**Background**
Dust and bird droppings cut the yield of solar arrays. Cleaning crews, plant operators and schools with large roofs wash them by hand, walking on or between the modules. They need a radio-steered, battery-driven robot that drives over the modules and washes them with a brush and water. A small maker will sell it from a catalogue, about 300 a year. Crews service it themselves.

**Goals**
- Wash 2,000 m² an hour, turns included, in strips at least 1 m wide, and leave the glass wiped.
- Work 8 hours on one charge.
- Climb 15° on wet glass while pulling its hose.
- Keep washing where neighbouring modules differ by 5 mm in height.
- Cross between module tables: gaps to 400 mm, steps to 60 mm.
- Notice the array's edge in both directions of travel.
- Obey its operator from 100 m away. A stop control on the machine halts all drives and holds it on the slope.

**Constraints**
- Mean pressure under the running gear: 10 kPa at most.
- At most 1,450 mm wide and 1,250 mm long, without the hose and its guide; at most 65 kg.
- Any part wider than the body comes off without tools, for carrying by two people.
- 24 V supply, 500 W of drive power.
- Water comes through a trailing hose of 10 mm outside diameter, at up to 6 bar. Use at most 12 l/min at 3 bar. The hose hangs on the machine with 20 N, pulls with up to 100 N from any side, and must stay out of the running gear.
- Outdoors, in sun and spray: IP65 for the electrics.
- Somebody may lean on the sides of the machine with 250 N. Bumps reach 3 g.

---

Lengths are in mm. X runs to the right, Y forward, Z up from the glass.

## What the slope and the hose ask for

1. **Pull.** I plan for 51 kg, or 500 N. On 15° the slope takes 500 × sin 15° = 130 N, the hose 100 N and the two wiping blades about 15 N: 245 N in all.

2. **Speed.** A 1,200 brush at 48 m/min covers 48 × 60 × 1.2 = 3,456 m²/h. This leaves 42% for turns and overlap before the rate falls to 2,000.

## Standing on glass

3. **Tracks, not wheels.** Two tracks, 75 wide with 470 between axles, press with 500 N / (2 × 75 × 470) = 7.1 kPa on average. Four wheels of the same width, each touching over 20, would give 83 kPa.

4. **Sprung rollers.** With end pulleys alone, the load would gather at four places. Two rollers a side therefore press on the lower run. Each spring gives 8.7 N/mm × 7 = 61 N on flat glass, about an eighth of the weight. A roller can drop about 4 into a sagging module and rise about 8.

5. **Toothed belts.** T10 polyurethane belts with a soft facing run on 40 teeth, so one turn is 400. A V-guide inside each belt keeps it on without pulley flanges. The front axle's slide runs back 22; the way over both rims is then 1,337, and the 1,340 belt slips on from the side.

6. **Track drives.** Each 150 W motor with a 25:1 right-angle reducer gives 9.5 N m at 120 rpm. Two give 2 × 9.5 / 0.0637 = 298 N against the 245 needed. A brush working against the travel could add 49 N, so uphill it turns with the travel. The right angle lets both motors lie lengthwise in a box 292 wide. Spring-applied brakes are to hold the machine without power: slope and hose ask 230 × 0.0637 / 2 = 7.3 N m of each output, which the brakes' rating has yet to show.

7. **Shaft support.** At 300 N a run, the belt loads the pulley with 600 N. The bearings are 33 apart, and the outer one carries 600 × 74.5 / 33 = 1,355 N, modest for a 6202, whose static rating is about 3,700 N. At the 19 N m peak the pulley's key sees 2,533 N / (2 × 27 mm²) = 47 MPa. The idler's axle loads its slide with 600 × 0.073 = 44 N m; its M10 screw, drawn up to 20 kN, keeps the 34 flange shut up to 110 N m.

## A brush that follows the glass

8. **A hinged head in front.** Fixed to the body, the brush would stand 2.8 off the glass once the front axle had climbed a 5 offset. The head therefore turns on two 12 mm pins, 135 behind the brush axis, from -2.4° to 25°. Stop screws let the brush sink by 135 × sin 2.4° = 5.7; a stop at -2° would allow only 4.7 and miss a 5 offset downward. R-clips free the pins by hand.

9. **Brush drive.** If all of the head's estimated 10 kg rests on the 130 mm brush at a friction of 0.5, it needs 98 × 0.5 × 0.065 = 3.2 N m. A 200 W motor through 10:1 gives 5.7 N m at 300 rpm. The bristle tips run at 2.0 m/s against 0.8 m/s of travel, so they scrub either way. A toothed belt lets the motor lie behind the brush, within the head's width.

10. **Rinse and wipe.** Six nozzles spray ahead of the brush and six ahead of the rear blade. Their 120° fans spread at least 225 on the glass, over a pitch of 198. Both blades are flat silicone strips that the glass bends; slotted holes make up for wear. The 1,160 rear bar is wider than the body, and bolts would need a tool. Four M5 thumb screws therefore hold it, with a nylon patch against shaking loose; its hose pushes in, and its sensor leads are to part at M8 couplings, which aren't drawn yet.

## Keeping water out and the hose clear

11. **One welded box.** Floor, deck and walls are 5052 sheet, 3 and 4 thick. Arms, slides, spring bars and handles hang on flush studs and closed nuts, without open holes. The track drives' screws pass the walls on sealing washers. Each hatch squeezes a 6 mm sponge gasket by 2 onto a raised rim.

12. **A swivelling boom.** A hose fixed at the deck could fall under a track. The farthest track corner is 470 from the boom's pivot, and the boom reaches 680. It turns endlessly on a hollow spindle, with a rotary union on top. At its slot, the weakest section, 20 N × 534 / 786 mm³ gives 14 MPa. A grip at the tip keeps the pull off the union. A pan welded under the front hatch stiffens it against the boom's moment.

## Power, signals and stopping

13. **Packs.** Two 24 V, 58 Ah packs hold 2,784 Wh. They stand low under the front hatch and charge in place.

14. **Wiring.** Power leads are 2 × 4 mm², to suit the 40 A fuse. The head's leads unplug at the front wall, and the antenna stands outside the metal box. The stop button cuts the contactor's coil: all drivers lose power and the brakes close.

15. **Edges.** Six ultrasonic sensors look down: one in the middle and one at each corner, front and rear. With the middle one alone at the rear, a track could pass the edge unseen in slanting reverse. A steady signal, as from a cut lead, counts as an edge.

## Making 300 a year

- Box, covers, hatches and hood: laser-cut, folded and powder coated. Changes then cost no tools.
- Arms: cut from aluminium plate or sheet; holes that carry bushes or pins are reamed in a jig.
- Housings, axles, pins and rollers: turned.
- Pulleys: 1,200 a year, sawn from one extruded toothed profile. Tips and bore are turned together, since the tips set the belt's pitch.
- The two end covers of the head: moulded in ASA, for their tapered shape with screw wells.
- Bought: gearmotors, belts, brush sleeve, bearings, seals, packs, drivers, sensors, union, hinges, catches and fittings.

## Order of assembly and service

1. Press in nuts and studs; weld and coat the box.
2. Fit arms, slides, idlers, rollers and springs.
3. Lower in the gearmotors; add bearing housings, pulleys and belts; tension the belts.
4. Fit the track covers and the rear bar.
5. Slide in the electronics plate, wire it and strap in the packs.
6. Fit the hatches with the boom.
7. Build the head on the bench, pin it on, connect the hoses and test on wet glass.

For work on a track, four screws and one plug free its cover. The hose is uncoupled at the boom's foot before the front hatch opens.

## Check against the brief

- **2,000 m²/h:** to be tested; 3,456 without turns. **Strip width:** met, 1,200. **Wiped glass:** to be tested; the rear blade covers 1,160 of it.
- **8 hours:** to be tested. The average draw must stay below 348 W; at a steady 500 W the packs last 5.6 h.
- **15° with hose:** to be tested. Motor pull suffices, but grip is close: 0.7 × 41 kg × 9.81 × cos 15° = 272 N against 245.
- **5 mm offsets:** met up and down; the brush can sink 5.7. Offsets between left and right, which tilt the brush, are to be tested.
- **400 gap:** missed. With the weight near the middle, 470 between axles bridges about 235. Bridging 400 needs about 800, which makes the machine 1,424 long. A loose bridge must carry it over; its hold on the tables and its width for the edge sensors are to be worked out.
- **60 step:** missed, about 20 at most. With the brush already on such a step, the tail of the right end plate dips behind the hinge and clears the edge only up to about 20; in reverse the rigid rear bar hangs 39 above the glass. The bridge's ramps must take up the rest and grip better than wet glass, since they can steepen the climb.
- **Edges:** to be tested both ways, since the corner sensors look only 101 ahead of the front axle and 430 - 235 = 195 behind the rear one. Down 15° at full speed that is too short in front, and at the rear if the hose pulls too: stopping takes 51 × 0.8² / (2 × (272 - 130)) = 0.115 m, and 0.39 m if the hose pulls downhill too. A lower speed there, or sensors farther out, must be worked out.
- **100 m radio:** to be tested. **Stop and hold:** provided; holding on the slope to be tested. Grip is 272 N against 230 from slope and hose: a safety rope from above, kept taut, must catch a slide; its eye on the box, and its way clear of the boom as the machine turns, are to be worked out.
- **10 kPa:** met, 7.1 on average; peaks under the pulleys are higher.
- **Size:** met, 1,287 × 1,094. **Mass:** estimated 51 kg, to be weighed.
- **Wide parts off without tools:** met for the head; its pins, hose and leads all come apart by hand. Not yet met for the 1,160 rear bar: its thumb screws and hose do, but its three sensor leads still need their M8 couplings.
- **24 V, 500 W:** met, 2 × 150 + 200.
- **Water:** met by rating, 12 × 0.8 = 9.6 l/min at 3 bar. Tightness at 6 bar is to be tested.
- **Hose clear of the tracks:** missed in reverse; forward, to be tested. The boom's tip stays 210 outside them, but hose on the glass can be run over in reverse. A self-winding reel must keep it taut, with less than 100 N; its place and its pull over the hose's length are to be worked out.
- **Hose loads:** met in the boom at about 15 MPa with the pull, and in its spindle at (20 × 680 + 100 × 20.5) / 565 mm³ = 28 MPa; the boom's 6063-T6 yields at about 170 MPa, the spindle's 304 at about 205. The hatch's edge may lift by about 0.5 of its gasket's 2; to be tested.
- **IP65, 250 N on the covers, 3 g:** to be tested. **Sun:** not shown; the heat in the closed black box must be worked out against the limits of packs and drivers.
- **300 a year:** met by the processes chosen.

## Still open

None of this is in the model below yet:

- Before release: safety rope and eye, bridge, hose reel, a lower downhill speed or edge sensors farther out, the brakes' rating, the sums on the box's heat, the M8 couplings in the three rear sensor leads.

design.py (build123d, millimetres) builds the pieces and their assembly, and ends with product, the parts list, where each made piece names the folder of its shop programs. Its other words: bodies: what moves as one, the first standing still; joins: how the copies of a body hold; joints: a tree, each at 0 in the pose drawn; stops: copies that meet at the end of a range; couples: gears, screws, belts and cables; rolls: how it runs on the floor; springs: their two ends; cables: drawn only; order: each copy with the way it comes from, and how far; show: about six seconds of the product at work; along: threaded on before the wire is fixed; bends: pressed aside as the other moves; yearly: how many are made in a year; spec: the ratings, loads, sizes and flows of such a product; drives: what moves each axis. Part 1 of 4:

FILE: design.py
"""Radio-steered crawler that washes solar modules. X runs to its right, Y forward to the brush, Z up from the glass."""

from math import acos, atan2, cos, degrees, hypot, pi, radians, sin, sqrt, tan

from build123d import *


RIGHT, LEFT, AHEAD, BACK, UP, DOWN = (1, 0, 0), (-1, 0, 0), (0, 1, 0), (0, -1, 0), (0, 0, 1), (0, 0, -1)
SIDES, ENDS = {"left": -1, "right": 1}, {"rear": -1, "front": 1}
BASE, TOP = (Align.CENTER, Align.CENTER, Align.MIN), (Align.CENTER, Align.CENTER, Align.MAX)
PITCH = {3: 0.5, 4: 0.7, 5: 0.8, 6: 1.0, 10: 1.5}
CLEARANCE = {3: 3.4, 4: 4.5, 5: 5.5, 6: 6.6, 10: 11}
CLINCH = {3: (4.2, 6.3, 1.5), 4: (5.4, 7.9, 2), 6: (8.7, 11, 4)}  # hole, body, height
BLIND = {3: (6.5, 9.6), 6: (8, 12.2)}  # closed clinch nuts: thread, length
WASHERS = {4: (4.3, 9, 0.8), 5: (5.3, 10, 1), 6: (6.4, 12, 1.6)}  # ISO 7089: bore, outside, thickness
LEAD_IN = 0.5
G14, G14_PITCH = 13.157, 1.337  # ISO 228 G1/4
SKIN, PLATE = 1.5, 12  # sheet of the covers, plate of the arms

# Chassis
BOX_X, BOX_REAR, BOX_FRONT, BOX_BOTTOM, BOX_TOP = 146, -322, 318, 32, 196
NOSE_Y, NOSE_Z = 247, 148
CHIN, CHIN_SEAM = 44, 96  # the box is cut back under its nose, so that the tracks meet a step first
WALL, SHEET = 4, 3
INNER_X, FLOOR_Z = BOX_X - WALL, BOX_BOTTOM + SHEET
HANDLE_Y, HANDLE_Z, HANDLE_PITCH, HANDLE_SEAT = 6, 184, 120, 6
BUTTON_AT = (0, BOX_REAR, 173)
REAR_GLANDS = {"rear left": (-106, BOX_REAR, 155), "rear": (-76, BOX_REAR, 155), "rear right": (-46, BOX_REAR, 155)}
METER_AT, METER_CUT = (87, BOX_REAR, 168), (46, 20)
SOCKETS_X, CHARGE_X, SOCKET_Z = {"brush": 60, "front": -30, "left": -100, "right": 100}, 15, 120
BREATHER = (100, 116)
WALL_CLIPS_Y, WALL_CLIPS_Z, CLIP_RISE = (0, 140), {"left": (166, 148), "right": (166, 148, 131)}, 6
GLAND_D, SENSOR_D, PANEL_D = 12, 18, 20
PLUG_TAIL, INSERT_D, INSERT_L = 34, 11, 7  # the gland of a cable plug closes on a rubber insert
SENSOR_LEAD, LIGHT_LEAD, POWER_LEAD, LEAD_OFF = 3.5, 3, 7, 2.5  # a power lead holds 2 x 4 mm2
PLUG_INSERTS = {  # the plugs that it seals; its squeeze; its holes: diameter, height over the axis
    "Motor lead insert": (["brush"], 0.4, [(POWER_LEAD, 0)]),
    "Sensor lead insert": (["front"], 0.6, [(SENSOR_LEAD, 0)]),
    "Two-hole insert": (list(SIDES), 0.6, [(SENSOR_LEAD, LEAD_OFF), (LIGHT_LEAD, -LEAD_OFF)]),
}

# Hatches
HATCH_W, HATCH_T, HATCH_TOP, HATCH_RIM = 256, 2, 214, 13
HATCH_GAP_Y, HATCH_GAP = -120.5, 39
HATCHES = {"front": (1, 343), "rear": (-1, 157)}  # the way it reaches from the gap, length
FINGER_TAB = (84, 62, 13)
COAMING_IN, COAMING_H, OPENING_IN, GASKET_W, GASKET_T = 10, 12, 16, 10, 6
RIB_L, RIB_H, RIB_IN = 180, 12, 20  # under the rear hatch, inside its gasket
HINGE_X, HINGE_W, HINGE_OFF, HINGE_LEAF = 80, 50, 3.5, 3
HINGE_Z = BOX_TOP + HINGE_OFF
HINGE_FOOT, HINGE_WING = (18, -11.5), (11, 6.8)  # screws: along the pin, away from it
LATCH_X, LATCH_L, LATCH_W, LATCH_ANGLE, LATCH_PLAY = 34, 92, 13, 26, 0.6
LATCH_FOOT = (16, 2.5)  # it seats on the deck, 3.6 wide round the hole of the nut
LATCH_EDGE = (HATCH_GAP / 2 - HINGE_OFF - LATCH_W / 2, HATCH_TOP + LATCH_PLAY - HINGE_Z)
HATCH_SWING = round(degrees(atan2(*LATCH_EDGE) + acos((HATCH_TOP - HINGE_Z) / hypot(*LATCH_EDGE))), 1)
CATCH_EAR, CATCH_STUDS, CATCH_TRAVEL, KEEPER, KEEPER_Z = 2, [(-22, 1), (22, 1)], 6, (40, 4, 4), 201.5
STAYS = {"front": (84, 160), "rear": (-266, -240)}  # eye on the hatch, ear of the deck
STAY_X, STAY_REACH, STAY_EAR, STAY_SWING, STAY_Z = 100, 8, 12, 64, HATCH_TOP - HATCH_T
DOME_Y, ANTENNA_AT = -40, (62, -174)
ANTENNA_RING, ANTENNA_GROOVE = 8, (12, 1.2)  # an O-ring under its base, squeezed by 20%

# Tracks: T10 belts on 40 teeth
TRACK_X, TRACK_W, AXLE_Y = 225, 75, 235
TEETH, TOOTH_PITCH = 40, 10
PITCH_R = TEETH * TOOTH_PITCH / 2 / pi
PULLEY_R = PITCH_R - 0.93
T10_WIDTH, T10_DEPTH, T10_FLANK, T10_TIP = 6.6, 3.4, 25, 1.5  # the groove of DIN 7721-2; its tips are rounded in the die
TIP_STOCK = 0.4  # turned off the extruded tips, on which the belt rides
BELT_TOOTH, BELT_BACK, FACING = (5.3, 3.5, 2.5), 2, 6
AXLE_Z = PULLEY_R + BELT_BACK + FACING
GUIDE_W, GUIDE_H, GUIDE_FLANK, GUIDE_PLAY = 13, 6.5, 19, 0.5  # V-guide K13
CUP_D, WEB_W = 112, 36
WINDOWS_D, SPOKES, SPOKE_W, PULLEY_CORE = (46, 102), 6, 5, 13
WEB_X = TRACK_X - WEB_W / 2
COVER_X, COVER_TOP, COVER_BOTTOM = 274, 150, 50
COVER_PROFILE = [(-315, 86), (-315, 106), (-257, COVER_TOP), (257, COVER_TOP), (315, 106), (315, 86)]
COVER_SKIRT_Y, COVER_SCREWS = 252, [(178, j * 211) for j in (-1, 1)]
RAIL_W, RAIL_L, RAIL_Z = 40, 450, COVER_TOP - SKIN - SHEET
LUG_L, LUG_H, LUG_X, LUG_Z, HEM_Y = 32, 14, 169, 93, COVER_PROFILE[-1][0]  # a screw through each hem of the cover
CORNER_SENSOR, CORNER_TAB_D, CORNER_TAB_Z = (TRACK_X + TRACK_W / 2, 336, 62), 28, 83  # ahead of the track's outer edge
GROMMET_X, GROMMET_Z, GROMMET_D, LEAD_CLIPS_Y, LEAD_RISE = 267, 96, 6, (272, 294), 2.5
LIGHT_L, LIGHT_W, LIGHT_Z = 470, 10, 103

# Track drives
SHAFT_D, KEY_W, KEY_L, KEY_DEPTH, KEY_TOP = 15, 5, 32, 3, 9.8  # DIN 6885
KEY_SEAT = KEY_W - 0.02  # P9, tight in the shaft
BEARINGS = {"6202": (15, 35, 11, 21.4), "6000": (10, 26, 8, 15.1)}  # all 2RS C3, with two lip seals: bore, outside, width, inner ring
SEAT_PRESS, SEAT_SLIP = 0.02, 0.01  # outer rings that turn (N7) stay tight to 65 C; those that stand slide in
RING_PRESS, SLIP, BUSH_PRESS, KNURL_PRESS = 0.01, 0.02, 0.04, 0.1
MOTOR_W, MOTOR_PCD = 60, 52
MOTOR_SCREWS = [(i * MOTOR_PCD / sqrt(8), j * MOTOR_PCD / sqrt(8)) for i in (-1, 1) for j in (-1, 1)]
HOUSING_L, HOUSING_PILOT, HOUSING_FLANGE, SEAL = 58, 40, 8, (22, 32, 7)
PILOT_SHORT = 0.5  # the housing's pilot ends inside the wall, so that flange and gearmotor clamp the wall
SHAFT_START, DRIVE_BEARINGS = 106, (145, 178)
SLEEVE_START = DRIVE_BEARINGS[1] + BEARINGS["6202"][2]
SEAL_X, SEAL_SHOULDER, O_RING, O_RING_SEAT = INNER_X + HOUSING_L - SEAL[2] - LEAD_IN, 28, 1.5, (17.4, 2)
SHAFT_L = WEB_X + WEB_W - 0.5 - SHAFT_START
DRIVE_KEYS = (124, TRACK_X)  # in the gearmotor, in the pulley
MOTOR_SOCKET = (110, -40)  # ahead of the output, inside the flange

# Tension slides and sprung rollers
TENSION = (-22, 3)  # from 20.4 back, the belt's guide passes over the rims of both pulleys
SLIDE_Y, SLIDE_Z = (-50, 30), (-36, 44)
SLIDE_SCREWS = [(y, z) for y in (-38, 0) for z in (-27, 27)]
DRAW_Z, DRAW_L = 106, 55
IDLER_PILOT, IDLER_PILOT_L, IDLER_FLANGE, IDLER_FLANGE_T = 18, 3, 34, 5
SUNK_D, SUNK_H, SUNK_L, SUNK_IN = 22.4, 6.2, 25, 0.3  # ISO 10642 M10, which lies below the back of the slide
ROLLER_D, ROLLER_W, ROLLER_Y = 56, 62, 68
ROLLER_Z = FACING + BELT_BACK + BELT_TOOTH[2] + ROLLER_D / 2
PIVOT_Y, PIVOT_Z, PIVOT_COLLAR, SWING = 128, 56, 2, (-4, 8)  # the roller drops by 4 and rises by 8
PIN_D, BUSH_D = 12, 14
SWING_X = BOX_X + PIVOT_COLLAR + 1
SPRING_BAR, SPRING_BAR_L, SPRING_BAR_Z, SPRING_BAR_SCREWS, SPRING_POCKET = 20, 320, 84, (-140, 0, 140), (13, 6)
SPRING_D, SPRING_WIRE, SPRING_COILS, SPRING_FREE, SPRING_FOOT = 12, 1.8, 10, 43, 54  # 61 N on flat glass, as much as a pulley bears
SPRING_L = SPRING_BAR_Z + SPRING_POCKET[1] - SPRING_FOOT
PIVOT_L = SWING_X + PLATE + 0.5 - BOX_X
CLIP_GROOVE, CLIP_D, CLIP_T = 8, 16, 1  # DIN 6799

# Brush head
BRUSH_Y, BRUSH_D, BRUSH_L = 501, 130, 1200
BRUSH_Z = BRUSH_D / 2
HOOD_X, END_T = 608, 4
END_X = HOOD_X + END_T
BEAM_Y, BEAM_W, BEAM_SLOTS = 382, 20, (40, 60, 80)  # 20 x 60 profile, slot 6
BEAM_MID, BEAM_BOTTOM, BEAM_TOP, SLOT_LIP = BEAM_Y + BEAM_W / 2, BEAM_SLOTS[0] - BEAM_W / 2, BEAM_SLOTS[-1] + BEAM_W / 2, 1.8
HOOD_REAR, HOOD_FRONT, HOOD_TOP = 404, 598, 137
HOOD_ROOF = [(HOOD_REAR, 117), (438, HOOD_TOP), (562, HOOD_TOP), (HOOD_FRONT, 116)]
HOOD_HEM, HOOD_SCREWS = 48, [k * 289 for k in range(-2, 3)]
RIM_SCREWS = [(BRUSH_Y, HOOD_TOP - 10), (HOOD_FRONT - 10, 82), (HOOD_FRONT - 10, 58)]
HOOD_TAB, FRONT_TAB = (24, 17), (HOOD_HEM, 90)
STRIP_W, STRIP_T, STRIP_SCREWS = 18, 2, 8
HEAD_STRIP_L, HEAD_STRIP_PITCH = 1210, 168
BLADE_T, BLADE_R, BLADE_LEAN = 3, 14, 52  # silicone, 60 Shore A
BLADE_SET = 3
REAR_BLADE_T, REAR_BLADE_R, REAR_BLADE_LEAN = 4, 34, 48
SKIRT_T, SKIRT_Z, SKIRT_BOTTOM = 2, 59, 10
HEAD_Y, HEAD_Z, HEAD_RANGE = 366, 70, (-2.4, 25)  # on its stop the bristles are bent by 5.7 and the end plates clear the glass by 9
HEAD_ARM_STUDS, STUD_HOLE = [(279, 56), (279, 86), (300, 74)], 6.2
DRAW_Y, DRAW_EAR = 288, 10
LEVER_X, LEVER_END, LEVER_Z = BOX_X - 1.5 - PLATE, 330, (86, 100)
STOP_Y, LEDGE_L, LEDGE_Z, BUFFER_D, BUFFER_H, BUFFER_STUD = 338, 28, 114, 15, 8, 28
SADDLE_W, SADDLE_H, SADDLE_DEPTH, SADDLE_X = 16, 38, 30, 335
HEAD_PIN_START, HEAD_PIN_L = 124, 221
HEAD_CLIPS, R_CLIP_WIRE = (LEVER_X - 2, BOX_X + PLATE + 2), 2.5
CORE_D, CORE_WALL, CORE_X, CROSS_BOLT_X, HUB_D, HUB_X = 50, 2, 592, 546, 58, 592
PLUG_X, PLUG_L, PLUG_COLLAR, PLUG_PLAY, SHAFT_COLLAR = 556, 40, (47, 4), 0.2, (19, 3)
BRUSH_RINGS, BRUSH_ROWS = 6, 18
BRUSH_SHAFT_END = {"idle": 630, "driven": 648}
FLANGE_PITCH, FLANGE_T, FLANGE_D, FLANGE_H, FLANGE_RING, FLANGE_SET = 53, 6.5, 36, 13, 17.5, 15.2  # KFL002
V_RING_L, V_RING_FITTED = 5.5, 4.9
HTD_TEETH, HTD_PITCH, HTD_W, HTD_X, HTD_CENTRES = 32, 5, 15, 639, 160
HTD_PITCH_R = HTD_TEETH * HTD_PITCH / 2 / pi
HTD_R, HTD_FLANGE = HTD_PITCH_R - 0.57, 55
BRUSH_KEY_L = 14
BRUSH_MOTOR_Y, BRUSH_MOTOR_L, BRUSH_MOTOR_SHAFT = BRUSH_Y - HTD_CENTRES, 174, 14
BRUSH_MOTOR_PILOT, BRUSH_MOTOR_TAIL, BRUSH_MOTOR_TURN, BRUSH_MOTOR_SHIFT = 32, 44, 20, 2
MOTOR_COVER_Y, MOTOR_COVER_Z = (304, 374), (36, 103)
MOTOR_COVER_X, MOTOR_FOOT, MOTOR_FOOT_Z, MOTOR_FOOT_SCREWS = HOOD_X - BRUSH_MOTOR_L - SKIN, 30, (52, 88), -21
CAP_FRONT = [(556, 122), (578, 106), (578, 50), (564, 36)]
CAPS = {  # outline, depth, taper, screws
    "left": ([(446, 36), (432, 50), (432, 104), (452, 122), *CAP_FRONT], 23, 7, [(452, 78), (558, 78)]),
    "right": ([(440, 28), (317, 28), (303, 42), (303, 88), (315, 101), (366, 101), (424, 122), *CAP_FRONT], 40, 2, [(414, 65), (440, 104), (558, 78)]),
}
CAP_WALL, CAP_SEAT, CAP_WELL, CAP_DRAFT = 2.5, 3, 8.5, 1

# Spray pipes
PIPE_D, PIPE_WALL, NOZZLE_PITCH, FITTING_STOP, FITTING_NUT, INLET_H = 10, 1, 198, 7, 16, 40
ORIFICE, NOZZLE_DROP = 0.9, 27
NOZZLES_X = [(k - 2.5) * NOZZLE_PITCH for k in range(6)]
FRONT_PIPE, REAR_PIPE = (580, 104), (-352, 92)
HOLDER_TOP = 114

# Rear bar
BAR_Y, BAR_L, BAR_T, BAR_Z = -400, 1160, 5, (39, 99)
BAR_STRIP_PITCH, BAR_STRIP_Z = 162, BAR_Z[0] + STRIP_W / 2
BAR_ARM_T, BAR_ARM_Z, BAR_ARM_EDGE, BAR_ARM_HOLE = 4, (56, 84), 10, 6.4
BAR_ARM_STUDS, BAR_ARM_SCREWS = [(-306, 70), (-284, 48), (-284, 108)], [(-374, 66), (-374, 93)]
BLOCK_W, BLOCK_Z, BLOCK_BASE, BLOCK_L, BLOCK_STEM = 32, (60, 100), 10, 57, 12
BLOCKS_X = (BOX_X + BAR_ARM_T + BLOCK_STEM / 2, 435)
BLOCK_SCREWS = [(x, z) for z in (87, 71) for x in (-12, 0, 12)]
BRACKET_W, BRACKET_H, BRACKET_L, BRACKET_T, BRACKET_SENSOR, BRACKET_SCREWS = 40, 76, 48, 2, 30, [(-10, 11), (10, 11)]
BRACKET_SPARE = 53  # a second pair of holes sets the sensor lower
REAR_SENSORS_X = (-CORNER_SENSOR[0], 0, CORNER_SENSOR[0])  # the outer ones look down behind the tracks' outer edges
FRONT_BRACKET_Z, REAR_BRACKET_Z, SENSOR_L = 69, 76, 44

# Boom
BOOM_Y, BOOM_ANGLE, BOOM_REACH, BOOM_W, BOOM_WALL, BOOM_SLOT = 84, 27, 680, 25, 2, (188, 84, 15)
PEDESTAL_W, PEDESTAL_L, PEDESTAL_H, PEDESTAL_T, PEDESTAL_FOOT = 96, 80, 41, 2.5, 18
PEDESTAL_STUDS = [(i * 58, j * 28) for i in (-1, 1) for j in (-1, 1)]
PEDESTAL_TOP = HATCH_TOP + PEDESTAL_H
STIFFENER, STIFFENER_HOLE, DOUBLER = (134, 300, 11), 40, (84, 72, 6)
SPINDLE_D, HUB_BORE, HUB_BUSH, HUB_POCKET, HUB_WASHER = 18, 20, 12, (27, 8.5), 25
WAVE_FITTED, CIRCLIP_GROOVE, CIRCLIP_T = 2.5, 17, 1.2  # DIN 471
HUB_W, HUB_H, HUB_LIFT, BOOM_UP, TONGUE_END, TONGUE_SCREWS = 32, 35, 4, 16.5, 70, (32, 56)
TONGUE_W = BOOM_W - 2 * BOOM_WALL - 0.4
UNION_H, UNION_PORT, UNION_REACH = 26, 19, 58
UNION_LIFT, UNION_PIN, UNION_PIN_IN, UNION_FORK = 1.5, (-12, 12), 10, (4, 8)  # the union floats over the hub, and a pin in its fork turns it
INSERT_GRIP, INSERT_SCREW = 24, 12  # the hose is held at the boom's tip
HOSE_D = 10
WATER_BORE, SPINDLE_DOWN, SPINDLE_UP, ELBOW_TOP, ELBOW_DROP, ELBOW_REACH = 6.2, 23, 51, 14, 28, 34
HOSE_TEE_AT = (12, 371, 246)

# Packs and electronics
PACK, PACKS_Y, PACK_SOCKETS_X = (200, 148, 138), (-5, 145), (70, 86)
TRAY_W, TRAY_L, TRAY_H, TRAY_T, STRAP_W, STRAP_T, STRAP_SLOT_Z = 209, 307, 30, 2, 25, 1.5, 20
TRAY_Y, PACK_Z, STRAPS_Y = sum(PACKS_Y) / 2, FLOOR_Z + TRAY_T, [y + 20 for y in PACKS_Y]
SHELF_W, SHELF_Y, SHELF_T, POST_H = 216, (-304, -100), 2, 70
SHELF_Z = FLOOR_Z + POST_H
SHELF_TOP = SHELF_Z + SHELF_T
POSTS = [(i * 102, y) for i in (-1, 1) for y in (-274, -170)]
DRIVERS_X, DRIVER_Y, DRIVER_PLUGS = (-64, 0, 64), -150, {"supply": (-14, -26), "signal": (14, -26), "motor": (12, 26)}
UNITS = {  # width, length, height, plugs on top, places
    "Motor driver": (56, 96, 26, DRIVER_PLUGS, [(x, DRIVER_Y) for x in DRIVERS_X]),
    "Fuse module": (32, 84, 22, {"rear pack": (-8, 22), "front pack": (8, 22), "out": (8, -22), "board": (-8, -4), "charge": (8, 0)}, [(79, -250)]),
    "Contactor": (32, 50, 30, {"in": (-8, -7), "out": (8, -7), "coil": (-8, 8)}, [(43, -277)]),
    "Bus block": (32, 48, 16, {"in": (8, -7), 0: (-8, -7), 1: (-8, 7), 2: (8, 7)}, [(43, -226)]),
}
UNIT_FOOT, UNIT_EAR, PLUG_H = 3, 10, 8
BOARD, BOARD_AT, BOARD_LIFT = (116, 84, 1.6), (-36, -256), 8
BOARD_HOLES = [(i * 53, j * 37) for i in (-1, 1) for j in (-1, 1)]
BOARD_PLUGS = {  # middle, turn, poles
    "left driver": (-36, 35, 0, 5), "right driver": (-17, 35, 0, 5), "brush driver": (2, 35, 0, 5), "alarm": (18, 35, 0, 2), "contactor": (32, 35, 0, 2),
    "left sensor": (-51, 22, 90, 3), "front sensor": (-51, 8, 90, 3), "receiver": (-51, -6, 90, 3), "left light": (-51, -20, 90, 2),
    "rear left sensor": (-43.5, -35, 0, 3), "rear sensor": (-31, -35, 0, 3), "rear right sensor": (-18.5, -35, 0, 3), "button": (-4, -35, 0, 4), "meter": (14, -35, 0, 2),
    "right sensor": (51, 20, 90, 3), "supply": (51, 0, 90, 2), "right light": (51, -20, 90, 2),
}
BOARD_KEYS = {"supply": "VH", "receiver": "PH", "meter": "PH", "contactor": "XA"}  # JST series; all others are XH
RECEIVER_AT = (-INNER_X, -240, 160)


# Shared features


def outline(points, plane=Plane.XY):
    """A closed outline; a third number rounds that corner."""
    with BuildSketch(plane) as shape:
        Polygon(*[p[:2] for p in points], align=None)
        for x, y, radius in (p for p in points if len(p) > 2):
            fillet(shape.vertices().sort_by_distance((x, y, 0))[0], radius)
    return shape.sketch


def bent(points, t, plane=Plane.YZ, r=None):
    """The section of bent sheet: the metal lies to the right of the line, with an inside radius of one thickness."""
    r = r or t
    ways = [(Vector(b) - Vector(a)).normalized() for a, b in zip(points, points[1:])]
    near, far = [], []
    for point, a, b in zip(points, ways[:1] + ways, ways + ways[-1:]):
        behind = Vector(point) + Vector(a.Y + b.Y, -a.X - b.X) * (t / (1 + a.dot(b)))
        turn = a.cross(b).Z
        radii = ([], []) if abs(turn) < 1e-9 else ([r], [r + t]) if turn > 0 else ([r + t], [r])
        near.append((*point, *radii[0]))
        far.append((behind.X, behind.Y, *radii[1]))
    return outline(near + far[::-1], plane)


def flange(edge, outward, span, depth, t, ears=(0, 0), up=UP):
    """A flange folded down from an edge, between two places along it; ears widen it below the bend."""
    along = Vector(outward).cross(Vector(up))
    plane = Plane(origin=edge, x_dir=outward, z_dir=along)
    extrude(bent([(-2 * t - 1, 0), (0, 0), (0, -depth)], t, plane.offset(span[0])), span[1] - span[0], dir=along)
    if any(ears):
        leg = [(-t, -2 * t), (0, -2 * t), (0, -depth), (-t, -depth)]
        extrude(outline(leg, plane.offset(span[0] - ears[0])), span[1] - span[0] + sum(ears), dir=along)


def tray(width, length, height, t):
    """A floor on z = 0 with four sides folded up."""
    x, y, ear = width / 2 - 2 * t, length / 2 - 2 * t, t - 0.3
    block((-x, x), (-y, y), (0, t))
    for i in (-1, 1):
        flange((i * width / 2, 0, 0), (i, 0, 0), (-y, y), height, t, (ear, ear), DOWN)
        flange((0, i * length / 2, 0), (0, i, 0), (-x, x), height, t, (ear, ear), DOWN)


def inset_flange(edge, outward, half, depth, t, up=UP):
    """A flange that ends inside its edge, with a relief at each end."""
    with Locations(Plane(origin=edge, x_dir=outward, z_dir=up)):
        Box(2 * (2 * t + 1), 2 * (half + 2), 2 * t + 1, mode=Mode.SUBTRACT)
    flange(edge, outward, (-half, half), depth, t, up=up)


def block(x, y, z, mode=Mode.ADD):
    with Locations((sum(x) / 2, sum(y) / 2, sum(z) / 2)):
        Box(abs(x[1] - x[0]), abs(y[1] - y[0]), abs(z[1] - z[0]), mode=mode)


def rods(points, along, d, length, mode=Mode.ADD):
    with Locations(*[Plane(origin=p, z_dir=along) for p in points]):
        Cylinder(d / 2, length, align=BASE, mode=mode)


def holes(points, along, d, depth):
    rods(points, along, d, depth, Mode.SUBTRACT)


def slots(points, along, way, length, width, depth):
    """Slots of that overall length, which lie along way."""
    with BuildSketch(*[Plane(origin=p, x_dir=way, z_dir=along) for p in points]) as shape:
        SlotOverall(length, width)
    extrude(shape.sketch, depth, dir=along, mode=Mode.SUBTRACT)


def hexagon(across, z0, z1, mode=Mode.ADD):
    with BuildSketch(Plane.XY.offset(z0)) as shape:
        RegularPolygon(across / 2, 6, major_radius=False)
    extrude(shape.sketch, z1 - z0, dir=UP, mode=mode)


def turned(outside, inside=(), start=0, lead=LEAD_IN):
    """A body round Z from steps (diameter, where it ends); both ends have lead-in chamfers."""

    def chain(steps, way):
        corners = [(d / 2, z) for (d, end), begin in zip(steps, [start] + [s[1] for s in steps]) for z in (begin, end)]
        (r0, z0), (r1, z1) = corners[0], corners[-1]
        if not lead:
            return corners
        return [(r0 + way * lead, z0), (r0, z0 + lead), *corners[1:-1], (r1, z1 - lead), (r1 + way * lead, z1)]

    bore = chain(inside, 1) if inside else [(0, start), (0, outside[-1][1])]
    revolve(outline(chain(outside, -1) + bore[::-1], Plane.XZ), Axis.Z)


def drilled(at, along, d, depth):
    return {"at": at, "along": along, "d": d, "depth": depth}


def reamed(at, along, d, depth, blind=False):
    return {**drilled(at, along, round(d) - 0.25, depth), "ream": d, "blind": blind, "countersink": round(d) + 2 * LEAD_IN}


def lead_in(at, along, d):
    """The chamfer at the mouth of a bore that is there already."""
    return {**drilled(at, along, round(d) - 0.25, 1), "blind": True, "countersink": round(d) + 2 * LEAD_IN}


def both_ends(hole):
    """A through bore with a lead-in at each end."""
    far = Vector(hole["at"]) + Vector(hole["along"]) * hole["depth"]
    return [{**hole, "countersink": round(hole["d"]) + 2 * LEAD_IN}, lead_in(tuple(far), tuple(-Vector(hole["along"])), hole["d"])]


def tapped(at, along, size, depth, blind=False):
    return {**drilled(at, along, size - PITCH[size], depth + 3 * PITCH[size] * blind), "tap": size, "tap_depth": depth}


def machine(listed):
    """Drilled, reamed and tapped holes; threads are drawn at their major diameter."""
    for hole in listed:
        holes([hole["at"]], hole["along"], hole.get("ream", hole["d"]), hole["depth"])
        if "tap" in hole:
            holes([hole["at"]], hole["along"], hole["tap"], hole["tap_depth"])
        if "countersink" in hole:
            mouth, deep = hole["countersink"] / 2, max(1, (hole["countersink"] - hole["d"]) / 2)
            with Locations(Plane(origin=hole["at"], z_dir=hole["along"])):
                Cone(mouth, mouth - deep, deep, align=BASE, mode=Mode.SUBTRACT)


def on_plate(points):
    """Places (y, z) on a plate that stands on x = 0."""
    return [(0, y, z) for y, z in points]


def bolt_circle(d, count, first=0):
    return [(d / 2 * cos(radians(first + 360 * k / count)), d / 2 * sin(radians(first + 360 * k / count))) for k in range(count)]


def row(pitch):
    return [(k - (STRIP_SCREWS - 1) / 2) * pitch for k in range(STRIP_SCREWS)]


def swung(y, z, angle):
    """Where a point of the head lies when the head is lifted by that angle."""
    a, u, v = radians(angle), y - HEAD_Y, z - HEAD_Z
    return HEAD_Y + u * cos(a) - v * sin(a), HEAD_Z + u * sin(a) + v * cos(a)


def hatch_y(which):
    way, length = HATCHES[which]
    return HATCH_GAP_Y + way * (HATCH_GAP + length) / 2


def hinge_y(which):
    return HATCH_GAP_Y + HATCHES[which][0] * (HATCH_GAP / 2 - HINGE_OFF)


def hatch_studs(which):
    """On the hatch itself: two for the catch, one for the stay."""
    way, length = HATCHES[which]
    return [(x, length / 2 + y) for x, y in CATCH_STUDS] + [(-STAY_X, way * (STAYS[which][0] - hatch_y(which)))]


def stay_ear(which):
    return -HATCHES[which][0] * (STAY_X + STAY_REACH), STAYS[which][1]


def hinge_screws(which):
    return [(i * HINGE_X + j * HINGE_FOOT[0], hinge_y(which) + HATCHES[which][0] * HINGE_FOOT[1]) for i in (-1, 1) for j in (-1, 1)]


def unit_screws(name):
    length, places = UNITS[name][1], UNITS[name][4]
    return [(x, y + j * (length - UNIT_EAR) / 2) for x, y in places for j in (-1, 1)]


# Chassis


WALL_STUDS = HEAD_ARM_STUDS + [(j * PIVOT_Y, PIVOT_Z) for j in (-1, 1)]
WALL_NUTS = [*[(AXLE_Y + y, AXLE_Z + z) for y, z in SLIDE_SCREWS], *[(y, SPRING_BAR_Z + SPRING_BAR / 2) for y in SPRING_BAR_SCREWS], *[(HANDLE_Y + j * HANDLE_PITCH / 2, HANDLE_Z) for j in (-1, 1)]]


def make_side_wall():
    """Flush studs and closed nuts keep the box tight, and all is screwed on from outside."""
    edge = 2 * SHEET
    corners = [(BOX_REAR, BOX_BOTTOM), (BOX_FRONT - CHIN, BOX_BOTTOM), (BOX_FRONT, BOX_BOTTOM + CHIN), (BOX_FRONT, NOSE_Z), (NOSE_Y, BOX_TOP)]
    with BuildPart() as wall:
        extrude(outline([*[(*p, edge) for p in corners], (BOX_REAR, BOX_TOP)], Plane.YZ), WALL, dir=RIGHT)
        holes([(0, -AXLE_Y, AXLE_Z)], RIGHT, HOUSING_PILOT + 0.3, WALL)
        holes([(0, y - AXLE_Y, z + AXLE_Z) for y, z in MOTOR_SCREWS], RIGHT, CLEARANCE[5], WALL)
        holes(on_plate(WALL_STUDS + BAR_ARM_STUDS), RIGHT, 6, WALL)
        holes(on_plate(WALL_NUTS), RIGHT, CLINCH[6][0], WALL)
        holes(on_plate([BREATHER]), RIGHT, GLAND_D + 0.3, WALL)
    return wall.part


def make_pan():
    profile = [(BOX_FRONT, CHIN_SEAM), (BOX_FRONT, BOX_BOTTOM + CHIN), (BOX_FRONT - CHIN, BOX_BOTTOM), (BOX_REAR, BOX_BOTTOM), (BOX_REAR, BOX_TOP - SHEET)]
    with BuildPart() as pan:
        extrude(bent(profile, SHEET), INNER_X, dir=RIGHT, both=True)
        holes([(x, y, BOX_BOTTOM) for x, y in POSTS], UP, 4, SHEET)
        holes([BUTTON_AT], AHEAD, PANEL_D + 0.3, SHEET)
        holes(REAR_GLANDS.values(), AHEAD, GLAND_D + 0.3, SHEET)
        with Locations(METER_AT):
            Box(METER_CUT[0], 2 * SHEET, METER_CUT[1], mode=Mode.SUBTRACT)
    return pan.part


def make_deck():
    profile = [(BOX_REAR, BOX_TOP), (NOSE_Y, BOX_TOP), (BOX_FRONT, NOSE_Z), (BOX_FRONT, CHIN_SEAM)]
    with BuildPart() as deck:
        extrude(bent(profile, SHEET), INNER_X, dir=RIGHT, both=True)
        for which, (way, length) in HATCHES.items():
            with BuildSketch(Plane.XY.offset(BOX_TOP)):
                with Locations((0, hatch_y(which))):
                    RectangleRounded(HATCH_W - 2 * OPENING_IN, length - 2 * OPENING_IN, 4)
                with Locations(Pos(*stay_ear(which)) * Pos(-way * STAY_EAR, 0)):
                    SlotCenterToCenter(2 * STAY_EAR, STAY_EAR, mode=Mode.SUBTRACT)
            extrude(amount=-SHEET, mode=Mode.SUBTRACT)
            holes([(x, y, BOX_TOP) for x, y in hinge_screws(which)], DOWN, CLINCH[3][0], SHEET)
            holes([(*stay_ear(which), BOX_TOP)], DOWN, 4, SHEET)
        holes([(LATCH_X, HATCH_GAP_Y, BOX_TOP)], DOWN, CLINCH[6][0], SHEET)
        holes([(x, BOX_FRONT, SOCKET_Z) for x in (*SOCKETS_X.values(), CHARGE_X)], BACK, PANEL_D + 0.3, SHEET)
    return deck.part


def make_coaming(which):
    """Half of the rim round an opening"""
    x, y = HATCH_W / 2 - COAMING_IN, HATCHES[which][1] / 2 - COAMING_IN
    with BuildPart() as coaming:
        extrude(bent([(0, y), (x, y), (x, -y), (0, -y)], HATCH_T, Plane.XY), COAMING_H, dir=UP)
    return coaming.part


def make_front_coaming():
    return make_coaming("front")


def make_rear_coaming():
    return make_coaming("rear")


def make_keeper():
    """The ledge on the coaming that the catch takes hold of"""
    with BuildPart() as keeper:
        block((-KEEPER[0] / 2, KEEPER[0] / 2), (0, KEEPER[1]), (0, KEEPER[2]))
    return keeper.part


def make_battery_tray():
    with BuildPart() as piece:
        tray(TRAY_W, TRAY_L, TRAY_H, TRAY_T)
        slots([(-TRAY_W / 2, at - TRAY_Y, STRAP_SLOT_Z) for at in STRAPS_Y], RIGHT, AHEAD, STRAP_W + 5, 4, TRAY_W)
    return piece.part


def make_electronics_plate():
    with BuildPart() as plate:
        with BuildSketch():
            with Locations((0, sum(SHELF_Y) / 2)):
                RectangleRounded(SHELF_W, SHELF_Y[1] - SHELF_Y[0], 5)
        extrude(amount=SHELF_T)
        holes([(x, y, 0) for x, y in POSTS], UP, CLEARANCE[4], SHELF_T)
        holes([(x, y, 0) for name in UNITS for x, y in unit_screws(name)], UP, CLINCH[3][0], SHELF_T)
        holes([(BOARD_AT[0] + x, BOARD_AT[1] + y, 0) for x, y in BOARD_HOLES], UP, CLINCH[3][0], SHELF_T)
    return plate.part


def make_control_board():
    with BuildPart() as board:
        Box(*BOARD, align=BASE)
        holes([(x, y, 0) for x, y in BOARD_HOLES], UP, 3.2, BOARD[2])
    return board.part


# Hatches


def make_hatch(which):
    """The top lies at z = 0, the hinges at -y, the finger tab at +y."""
    length, t = HATCHES[which][1], HATCH_T
    x, y, ear = HATCH_W / 2 - 2 * t, length / 2 - 2 * t, t - 0.3
    root, tip, reach = FINGER_TAB[0] / 2, FINGER_TAB[1] / 2, length / 2 + FINGER_TAB[2]
    with BuildPart() as hatch:
        block((-x, x), (-y, y), (-t, 0))
        for i in (-1, 1):
            flange((i * HATCH_W / 2, 0, 0), (i, 0, 0), (-y, y), HATCH_RIM, t, (ear, ear))
            block((i * root, i * (root + t)), (y - 1, y), (-t, 0), Mode.SUBTRACT)
        flange((0, -length / 2, 0), BACK, (-x, x), HATCH_RIM, t, (ear, ear))
        flange((0, length / 2, 0), AHEAD, (-x, -root - t), HATCH_RIM, t, (ear, 0))
        flange((0, length / 2, 0), AHEAD, (root + t, x), HATCH_RIM, t, (0, ear))
        extrude(outline([(-root, y), (root, y), (root, length / 2), (tip, reach, 3), (-tip, reach, 3), (-root, length / 2)]), t, dir=DOWN)
        machine(hatch_hinge_holes(which))
        holes([(u, v, 0) for u, v in hatch_studs(which)], DOWN, 4, t)
        if which == "front":
            holes([(u, BOOM_Y + v - hatch_y(which), 0) for u, v in PEDESTAL_STUDS], DOWN, 5, t)
            holes([(0, DOME_Y - hatch_y(which), 0)], DOWN, PANEL_D + 0.3, t)
        else:
            holes([(-ANTENNA_AT[0], hatch_y(which) - ANTENNA_AT[1], 0)], DOWN, CLEARANCE[6], t)
    return hatch.part


def hatch_hinge_holes(which):
    z = HINGE_Z + HINGE_WING[1] - HATCH_TOP
    return [drilled((i * HINGE_X + j * HINGE_WING[0], -HATCHES[which][1] / 2, z), AHEAD, CLINCH[3][0], HATCH_T) for i in (-1, 1) for j in (-1, 1)]


def make_front_hatch():
    return make_hatch("front")


def make_rear_hatch():
    return make_hatch("rear")


def make_hatch_rib():
    """Stitch welded on edge under the rear hatch, it bridges the gap in the rim at the finger tab, so that the one catch squeezes the gasket at the corners too"""
    with BuildPart() as rib:
        block((-RIB_L / 2, RIB_L / 2), (-RIB_H, 0), (0, SHEET))
        fillet(rib.edges().filter_by(Axis.Z).group_by(Axis.Y)[0], 4)
    return rib.part


def gasket_edges(which):
    """Width, length and corner radius of the outer and the inner edge."""
    x, y = (size - 2 * COAMING_IN - HATCH_T for size in (HATCH_W, HATCHES[which][1]))
    return (x + GASKET_W, y + GASKET_W, 6), (x - GASKET_W, y - GASKET_W, 2)


def make_gasket(which):
    """Soft closed-cell EPDM sponge, 35 kPa at most when squeezed by a quarter"""
    outer, inner = gasket_edges(which)
    with BuildPart() as gasket:
        with BuildSketch():
            RectangleRounded(*outer)
            RectangleRounded(*inner, mode=Mode.SUBTRACT)
        extrude(amount=GASKET_T)
    return gasket.part


def make_front_gasket():
    return make_gasket("front")


def make_rear_gasket():
    return make_gasket("rear")


# Track covers


def make_cover_rail():
    """Welded to the side wall, it carries the cover"""
    with BuildPart() as rail:
        block((0, RAIL_W), (-RAIL_L / 2, RAIL_L / 2), (0, SHEET))
        fillet(rail.edges().filter_by(Axis.Z).group_by(Axis.X)[-1], 4)
        holes([(x - BOX_X, y, 0) for x, y in COVER_SCREWS], UP, CLINCH[4][0], SHEET)
    return rail.part


def make_cover_lug():
    """Welded to the side wall behind a hem of the cover. The cover's end faces act as brackets: 250 N at its outer edge pull 290 N along each lug"""
    with BuildPart() as lug:
        block((BOX_X - LUG_X, BOX_X - LUG_X + LUG_L), (-LUG_H / 2, LUG_H / 2), (0, SHEET))
        fillet(lug.edges().filter_by(Axis.Z).group_by(Axis.X)[-1], 4)
        holes([(0, 0, 0)], UP, CLINCH[4][0], SHEET)
    return lug.part


def make_cover_band(side):
    """A tab at its nose holds the corner sensor; the light's lead leaves above it."""
    i, (x, y, _), (nose, hem), outer = SIDES[side], CORNER_SENSOR, COVER_PROFILE[-1], COVER_X - SKIN
    with BuildPart() as band:
        extrude(bent(COVER_PROFILE, SKIN, Plane.YZ.offset(i * BOX_X)), outer - BOX_X, dir=(i, 0, 0))
        extrude(bent([(nose, hem), (nose, CORNER_TAB_Z), (y, CORNER_TAB_Z)], SKIN, Plane.YZ.offset(i * outer)), outer - x + CORNER_TAB_D / 2 - 2, dir=(-i, 0, 0))
        rods([(i * x, y, CORNER_TAB_Z)], DOWN, CORNER_TAB_D, SKIN)
        holes([(i * x, y, CORNER_TAB_Z)], DOWN, SENSOR_D + 0.3, SKIN)
        holes([(i * GROMMET_X, nose, GROMMET_Z)], BACK, GROMMET_D, SKIN)
        holes([(i * u, v, COVER_TOP) for u, v in COVER_SCREWS], DOWN, CLEARANCE[4], SKIN)
        for j in ENDS.values():
            holes([(i * LUG_X, j * HEM_Y, LUG_Z)], (0, -j, 0), CLEARANCE[4], SKIN)
    return band.part


def make_left_cover_band():
    return make_cover_band("left")


def make_right_cover_band():
    return make_cover_band("right")


def make_cover_side():
    corners = [(*p, 2 * SKIN) for p in COVER_PROFILE + [(COVER_SKIRT_Y, COVER_BOTTOM), (-COVER_SKIRT_Y, COVER_BOTTOM)]]
    with BuildPart() as side:
        extrude(outline(corners, Plane.YZ), SKIN, dir=RIGHT)
        slots([(0, 0, LIGHT_Z)], RIGHT, AHEAD, LIGHT_L, LIGHT_W, SKIN)
    return side.part


# Running gear

HOUSING_HOLES = [drilled((x, y, WALL + HOUSING_FLANGE), DOWN, CLEARANCE[5], HOUSING_FLANGE) for x, y in MOTOR_SCREWS]
SHAFT_TAP = tapped((0, 0, SHAFT_L), DOWN, 6, 16, blind=True)
IDLER_AXLE_L = WEB_X + WEB_W + 0.3 - BOX_X
IDLER_TAP = tapped((0, 0, IDLER_AXLE_L), DOWN, 6, 18, blind=True)
IDLER_ROOT_TAP = tapped((0, 0, PLATE - IDLER_PILOT_L), UP, 10, 20, blind=True)
ROLLER_CLIP = TRACK_X + ROLLER_W / 2 + 0.4 - SWING_X
GUIDE_SLOPE = tan(radians(GUIDE_FLANK))
GROOVE_R, GROOVE_W = PULLEY_R - GUIDE_H - GUIDE_PLAY, GUIDE_W + 2 * GUIDE_PLAY - 2 * (GUIDE_H + GUIDE_PLAY) * GUIDE_SLOPE  # at its floor
ROLLER_GROOVE_R = ROLLER_D / 2 + BELT_TOOTH[2] - GUIDE_H - GUIDE_PLAY


def make_bearing_housing():
    with BuildPart() as housing:
        bore = [(BEARINGS["6202"][1] + SEAT_SLIP, SLEEVE_START - INNER_X), (SEAL_SHOULDER, SEAL_X - INNER_X), (SEAL[1], HOUSING_L)]
        turned([(HOUSING_PILOT, WALL), (64, WALL + HOUSING_FLANGE), (42, HOUSING_L)], bore, PILOT_SHORT)
        machine(HOUSING_HOLES)
    return housing.part


def make_drive_shaft():
    (first, second), width = (x - SHAFT_START for x in DRIVE_BEARINGS), BEARINGS["6202"][2]
    end, seat = SHAFT_D - SLIP, SHAFT_D + RING_PRESS
    with BuildPart() as shaft:
        turned([(end, first), (seat, first + width), (19, second), (seat, second + width), (end, SHAFT_L)])
        slots([(SHAFT_D / 2, 0, x - SHAFT_START) for x in DRIVE_KEYS], LEFT, UP, KEY_L, KEY_SEAT, KEY_DEPTH)
        machine([SHAFT_TAP])
    return shaft.part


def make_seal_sleeve():
    """The lip runs on it; an O-ring in its inner end seals it to the shaft."""
    with BuildPart() as sleeve:
        turned([(SEAL[0], WEB_X - SLEEVE_START)], [O_RING_SEAT, (SHAFT_D + SLIP, WEB_X - SLEEVE_START)])
    return sleeve.part


def pulley_section():
    """The extruded profile of all four pulleys: a toothed rim on spokes, with stock on its tips."""
    rim, slope = sqrt(PULLEY_R**2 - (T10_WIDTH / 2) ** 2), tan(radians(T10_FLANK))
    groove = outline([(r, j * (T10_WIDTH / 2 + (r - rim) * slope)) for j in (-1, 1) for r in (PULLEY_R - T10_DEPTH, PULLEY_R + 1)[::-j]])
    with BuildSketch() as windows:
        Circle(WINDOWS_D[1] / 2)
        Circle(WINDOWS_D[0] / 2, mode=Mode.SUBTRACT)
        with PolarLocations(WINDOWS_D[1] / 3, SPOKES, 90):
            Rectangle(WINDOWS_D[1] / 2, SPOKE_W, mode=Mode.SUBTRACT)
        fillet([v for v in windows.vertices() if abs(v.Y) > 0.01], 4)
    with BuildSketch() as section:
        Circle(PULLEY_R + TIP_STOCK)
        with PolarLocations(0, TEETH, 180 / TEETH):
            add(groove, mode=Mode.SUBTRACT)
        fillet([v for v in section.vertices() if hypot(v.X, v.Y) > rim and abs(v.Y) > 0.01], T10_TIP)
        add(windows.sketch, mode=Mode.SUBTRACT)
        Circle(PULLEY_CORE / 2, mode=Mode.SUBTRACT)
    return section.sketch


def guide_groove(floor):
    """The V-groove for the belt's guide, round Z."""
    deep = GUIDE_H + 2
    flank = [(floor, GROOVE_W / 2), (floor + deep, GROOVE_W / 2 + deep * GUIDE_SLOPE)]
    revolve(outline(flank + [(r, -z) for r, z in flank[::-1]], Plane.XZ), Axis.Z, mode=Mode.SUBTRACT)


def make_track_pulley(hub, keyed=False):
    """The tips are turned to size with the bore: they set the belt's pitch."""
    section = Pos(0, 0, -TRACK_W / 2) * pulley_section()
    with BuildPart() as pulley:
        turned([(2 * PULLEY_R, TRACK_W / 2)], [(CUP_D, -WEB_W / 2), *hub, (CUP_D, TRACK_W / 2)], -TRACK_W / 2)
        guide_groove(GROOVE_R)
        machine([lead_in((0, 0, j * WEB_W / 2), (0, 0, -j), hub[0][0]) for j in (-1, 1)])
        extrude(section, TRACK_W, dir=UP, mode=Mode.INTERSECT)
        if keyed:
            block((0, KEY_TOP), (-KEY_W / 2, KEY_W / 2), (-WEB_W / 2, WEB_W / 2), Mode.SUBTRACT)
    return pulley.part


def make_drive_pulley():
    return make_track_pulley([(SHAFT_D, WEB_W / 2)], keyed=True)


def make_idler_pulley():
    _, ring, width, _ = BEARINGS["6202"]
    seat = ring - SEAT_PRESS
    return make_track_pulley([(seat, width - WEB_W / 2), (ring - 5, WEB_W / 2 - width), (seat, WEB_W / 2)])


SLIDES = {side: f"{side.title()} tension slide" for side in SIDES}
SLIDE_SLOTS = [(y - sum(TENSION) / 2, z) for y, z in SLIDE_SCREWS]
SLIDE_SLOT_L = TENSION[1] - TENSION[0] + CLEARANCE[6]
SLIDE_TAP = tapped((PLATE / 2, SLIDE_Y[1], DRAW_Z - AXLE_Z), BACK, 6, 38, blind=True)
SLIDE_SEAT, SLIDE_SINK = IDLER_PILOT_L + 0.5, SUNK_D + 2 * SUNK_IN


def slide_face(i):
    """The axle's place on the slide's left (-1) or right (1) face."""
    return PLATE if i > 0 else 0, 0, 0


def slide_holes(i):
    return [SLIDE_TAP, {**drilled(slide_face(-i), (i, 0, 0), CLEARANCE[10], PLATE), "countersink": SLIDE_SINK}, lead_in(slide_face(i), (-i, 0, 0), IDLER_PILOT)]


def make_tension_slide(side):
    """The axle's seat lies in its outer face, the head of the axle's screw in its back."""
    i = SIDES[side]
    with BuildPart() as slide:
        block((0, PLATE), SLIDE_Y, SLIDE_Z)
        slots(on_plate(SLIDE_SLOTS), RIGHT, AHEAD, SLIDE_SLOT_L, CLEARANCE[6], PLATE)
        holes([slide_face(i)], (-i, 0, 0), IDLER_PILOT, SLIDE_SEAT)
        machine(slide_holes(i))
    return slide.part


def make_idler_axle():
    """An M10 screw draws its flange onto the slide with 20 kN: the joint stays shut up to 110 N m, and the belt gives 44."""
    steps = [(IDLER_PILOT - SLIP, PLATE), (IDLER_FLANGE, PLATE + IDLER_FLANGE_T), (24, WEB_X - BOX_X - 3), (20, WEB_X - BOX_X), (SHAFT_D - SLIP, IDLER_AXLE_L)]
    with BuildPart() as axle:
        turned(steps, start=PLATE - IDLER_PILOT_L)
        machine([IDLER_ROOT_TAP, IDLER_TAP])
    return axle.part


ROLLER_ON_ARM = (ROLLER_Y - PIVOT_Y, ROLLER_Z - PIVOT_Z)
SWING_ARM_HOLES = [
    *both_ends(reamed((PLATE, 0, 0), LEFT, BUSH_D, PLATE)),
    *both_ends(reamed((PLATE, *ROLLER_ON_ARM), LEFT, PIN_D, PLATE)),
    reamed((PLATE / 2, ROLLER_ON_ARM[0], SPRING_FOOT - PIVOT_Z), DOWN, 5.98, 6, blind=True),  # tight for the 6 mm dowel
]

def make_swing_arm():
    """On flat glass it floats on its spring. The tail meets the spring bar at the bottom of the swing, the horn at the top."""
    bar, seat, horn_y, (droop, rise) = SPRING_BAR_Z - PIVOT_Z, SPRING_FOOT - PIVOT_Z, -36, (radians(angle) for angle in SWING)
    horn = (bar + horn_y * sin(rise)) / cos(rise)
    tail = [(y, (bar + y * sin(droop)) / cos(droop)) for y in (14, 24)]
    profile = [(-75, seat, 3), (-46, seat, 3), (horn_y, horn), (horn_y + 7, horn), (-16, 15, 6), (6, 15, 6), *tail, (24, 8, 6), (10, -17, 10), (-54, -31, 10), (-75, -31, 12)]
    with BuildPart() as arm:
        extrude(outline(profile, Plane.YZ), PLATE, dir=RIGHT)
        machine(SWING_ARM_HOLES)
    return arm.part


def make_pivot_pin():
    """A nut on the wall's stud clamps it; the arm swings between its collar and the washer."""
    with BuildPart() as pin:
        turned([(22, PIVOT_COLLAR), (PIN_D - 0.03, PIVOT_L)], [(STUD_HOLE, PIVOT_L)])
    return pin.part


def make_roller_axle():
    """Its spigot is knurled."""
    d = BEARINGS["6000"][0] - SLIP
    with BuildPart() as axle:
        turned([(PIN_D + KNURL_PRESS, PLATE), (14, TRACK_X - ROLLER_W / 2 - SWING_X), (d, ROLLER_CLIP), (CLIP_GROOVE, ROLLER_CLIP + CLIP_T + 0.05), (d, ROLLER_CLIP + 3.5)])
    return axle.part


def make_support_roller():
    _, ring, width, _ = BEARINGS["6000"]
    seat, half = ring - SEAT_PRESS, ROLLER_W / 2
    with BuildPart() as roller:
        turned([(ROLLER_D, half)], [(seat, width - half), (ring - 4, half - width), (seat, half)], -half)
        guide_groove(ROLLER_GROOVE_R)
    return roller.part


SPRING_POCKETS = [(SWING_X + PLATE / 2 - BOX_X, j * ROLLER_Y, 0) for j in (-1, 1)]
SPRING_BAR_HOLES = [drilled((0, y, SPRING_BAR / 2), RIGHT, CLEARANCE[6], SPRING_BAR) for y in SPRING_BAR_SCREWS]


def make_spring_bar():
    with BuildPart() as bar:
        block((0, SPRING_BAR), (-SPRING_BAR_L / 2, SPRING_BAR_L / 2), (0, SPRING_BAR))
        holes(SPRING_POCKETS, UP, *SPRING_POCKET)
        machine(SPRING_BAR_HOLES)
    return bar.part


def make_roller_spring():
    with BuildPart() as spring:
        turned([(SPRING_D, SPRING_L)], [(SPRING_D - 2 * SPRING_WIRE, SPRING_L)], lead=0)
    return spring.part


# Head mount

HEAD_ARM_HOLES = [
    *both_ends(reamed((PLATE, HEAD_Y, HEAD_Z), LEFT, BUSH_D, PLATE)),
    *[drilled((0, y, z), RIGHT, STUD_HOLE, PLATE) for y, z in HEAD_ARM_STUDS],
    drilled((PLATE / 2, DRAW_Y, DRAW_Z), BACK, CLEARANCE[6], DRAW_EAR),
]
HEAD_PIN_HOLES = [drilled((PIN_D / 2, 0, x - HEAD_PIN_START), LEFT, R_CLIP_WIRE + 0.3, PIN_D) for x in HEAD_CLIPS]
LEDGE_HOLES = [tapped((0, STOP_Y - BOX_FRONT, PLATE), DOWN, 6, PLATE)]


def saddle_holes(width):
    screws = [drilled((0, BEAM_Y - SADDLE_DEPTH - HEAD_Y, z - HEAD_Z), AHEAD, 5.3, SADDLE_DEPTH) for z in BEAM_SLOTS[1:]]
    return both_ends(drilled((-width / 2, 0, 0), RIGHT, PIN_D + 0.1, width)) + screws


def make_head_arm():
    """The horn stops the beam at the top of its lift, the ear takes the draw bolt; the underside stays behind the track's bow."""
    horn = [swung(BEAM_Y, z, HEAD_RANGE[1]) for z in (BEAM_TOP - 6, BEAM_TOP - 1)]
    root, ear = AXLE_Y + SLIDE_Y[1] + TENSION[1] + 2, DRAW_Y - DRAW_EAR
    profile = [(root, 46, 3), (286, 46, 6), (298, 58, 6), (378, 58, 8), (378, 80, 6), *horn, (364, horn[1][1], 3), (354, 84, 6), (306, 84, 6),
               (DRAW_Y, 97, 2), (DRAW_Y, 115, 2), (ear, 115, 2), (ear, 97, 2), (root, 95, 3)]
    with BuildPart() as arm:
        extrude(outline(profile, Plane.YZ), PLATE, dir=RIGHT)
        machine(HEAD_ARM_HOLES)
    return arm.part


def make_head_pin():
    with BuildPart() as pin:
        turned([(PIN_D, HEAD_PIN_L)], lead=1)
        machine(HEAD_PIN_HOLES)
    return pin.part


def make_stop_lever():
    """The inner saddle of a pin; its tail rises against the buffer when the head sinks"""
    face, back, tail, (under, top) = BEAM_Y - HEAD_Y, BEAM_Y - SADDLE_DEPTH - HEAD_Y, LEVER_END - HEAD_Y, (z - HEAD_Z for z in LEVER_Z)
    profile = [(face, -SADDLE_H / 2), (face, SADDLE_H / 2), (4, top, 6), (tail, top, 2), (tail, under, 2), (back, under, 1), (back, -SADDLE_H / 2, 2)]
    with BuildPart() as lever:
        extrude(outline(profile, Plane.YZ), PLATE / 2, dir=RIGHT, both=True)
        machine(saddle_holes(PLATE))
    return lever.part


def make_stop_ledge():
    """Welded to the front wall, it carries the buffer"""
    with BuildPart() as ledge:
        block((-PLATE / 2, PLATE / 2), (0, LEDGE_L), (0, PLATE))
        machine(LEDGE_HOLES)
    return ledge.part


def make_saddle():
    with BuildPart() as saddle:
        block((-SADDLE_W / 2, SADDLE_W / 2), (BEAM_Y - SADDLE_DEPTH - HEAD_Y, BEAM_Y - HEAD_Y), (-SADDLE_H / 2, SADDLE_H / 2))
        machine(saddle_holes(SADDLE_W))
    return saddle.part


# Brush head

BRUSH_MOTOR_SCREWS = bolt_circle(MOTOR_PCD, 4, BRUSH_MOTOR_TURN)
MOTOR_COVER_SCREWS = bolt_circle(BRUSH_MOTOR_TAIL, 2, BRUSH_MOTOR_TURN)
BEAM_CORES, BEAM_CORE_D = [z - BEAM_SLOTS[1] for z in BEAM_SLOTS], 5 - PITCH[5]
BEAM_HOLES = [tapped((i * HOOD_X, 0, z), (-i, 0, 0), 5, 15, blind=True) for i in (-1, 1) for z in BEAM_CORES]


def beam_section():
    """The outline of the profile, with its eight T-slots, and the two hollows between the cores."""
    half = BEAM_W / 2
    slot = [(half, -3.1), (half - SLOT_LIP, -3.1), (half - SLOT_LIP, -5.5), (6.7, -5.5), (3.9, -2.7)]
    slot += [(u, -v) for u, v in slot[::-1]]
    side = [(half, BEAM_CORES[0] - half), *[(u, z + v) for z in BEAM_CORES for u, v in slot], (half, BEAM_CORES[-1] + half)]
    side += [(-v, BEAM_CORES[-1] + u) for u, v in slot]
    hollow = [(8.2, -2.8), (8.2, 2.8), (6, 2.8), (2.7, 6.1), (-2.7, 6.1), (-6, 2.8)]
    hollow += [(-u, -v) for u, v in hollow]
    return side + [(-u, -v) for u, v in side], [[(u, j * half + v) for u, v in hollow] for j in (-1, 1)]


def make_head_beam():
    edge, hollows = beam_section()
    with BuildPart() as beam:
        extrude(outline(edge, Plane.YZ), HOOD_X, dir=RIGHT, both=True)
        for hollow in hollows:
            extrude(outline(hollow, Plane.YZ), HOOD_X, dir=RIGHT, both=True, mode=Mode.SUBTRACT)
        holes([(-HOOD_X, 0, z) for z in BEAM_CORES], RIGHT, BEAM_CORE_D, 2 * HOOD_X)
        machine(BEAM_HOLES)
    return beam.part


def make_hood():
    profile = [(BEAM_Y + 2, BEAM_TOP + SKIN), (HOOD_REAR, BEAM_TOP + SKIN), *HOOD_ROOF, (HOOD_FRONT, HOOD_HEM)]
    (y0, z0), (y1, z1) = HOOD_ROOF[-2:]
    with BuildPart() as hood:
        extrude(bent(profile, SKIN), HOOD_X, dir=RIGHT, both=True)
        for i in (-1, 1):
            inset_flange((i * HOOD_X, RIM_SCREWS[0][0], HOOD_TOP), (i, 0, 0), HOOD_TAB[0] / 2, HOOD_TAB[1], SKIN)
            inset_flange((i * HOOD_X, HOOD_FRONT, sum(FRONT_TAB) / 2), (i, 0, 0), (FRONT_TAB[1] - FRONT_TAB[0]) / 2, HOOD_TAB[1], SKIN, AHEAD)
            holes([(i * HOOD_X, y, z) for y, z in RIM_SCREWS], (-i, 0, 0), CLINCH[4][0], SKIN)
        holes([(x, BEAM_MID, BEAM_TOP) for x in HOOD_SCREWS], UP, CLEARANCE[4], SKIN)
        holes([(x, HOOD_FRONT, SKIRT_Z) for x in row(HEAD_STRIP_PITCH)], BACK, CLEARANCE[4], SKIN)
        holes([(x, HOOD_FRONT, FRONT_BRACKET_Z + z) for x, z in BRACKET_SCREWS], BACK, CLEARANCE[4], SKIN)
        holes([(0, (y0 + y1) / 2, (z0 + z1) / 2)], (0, z1 - z0, y0 - y1), 20, SKIN + 1)
    return hood.part
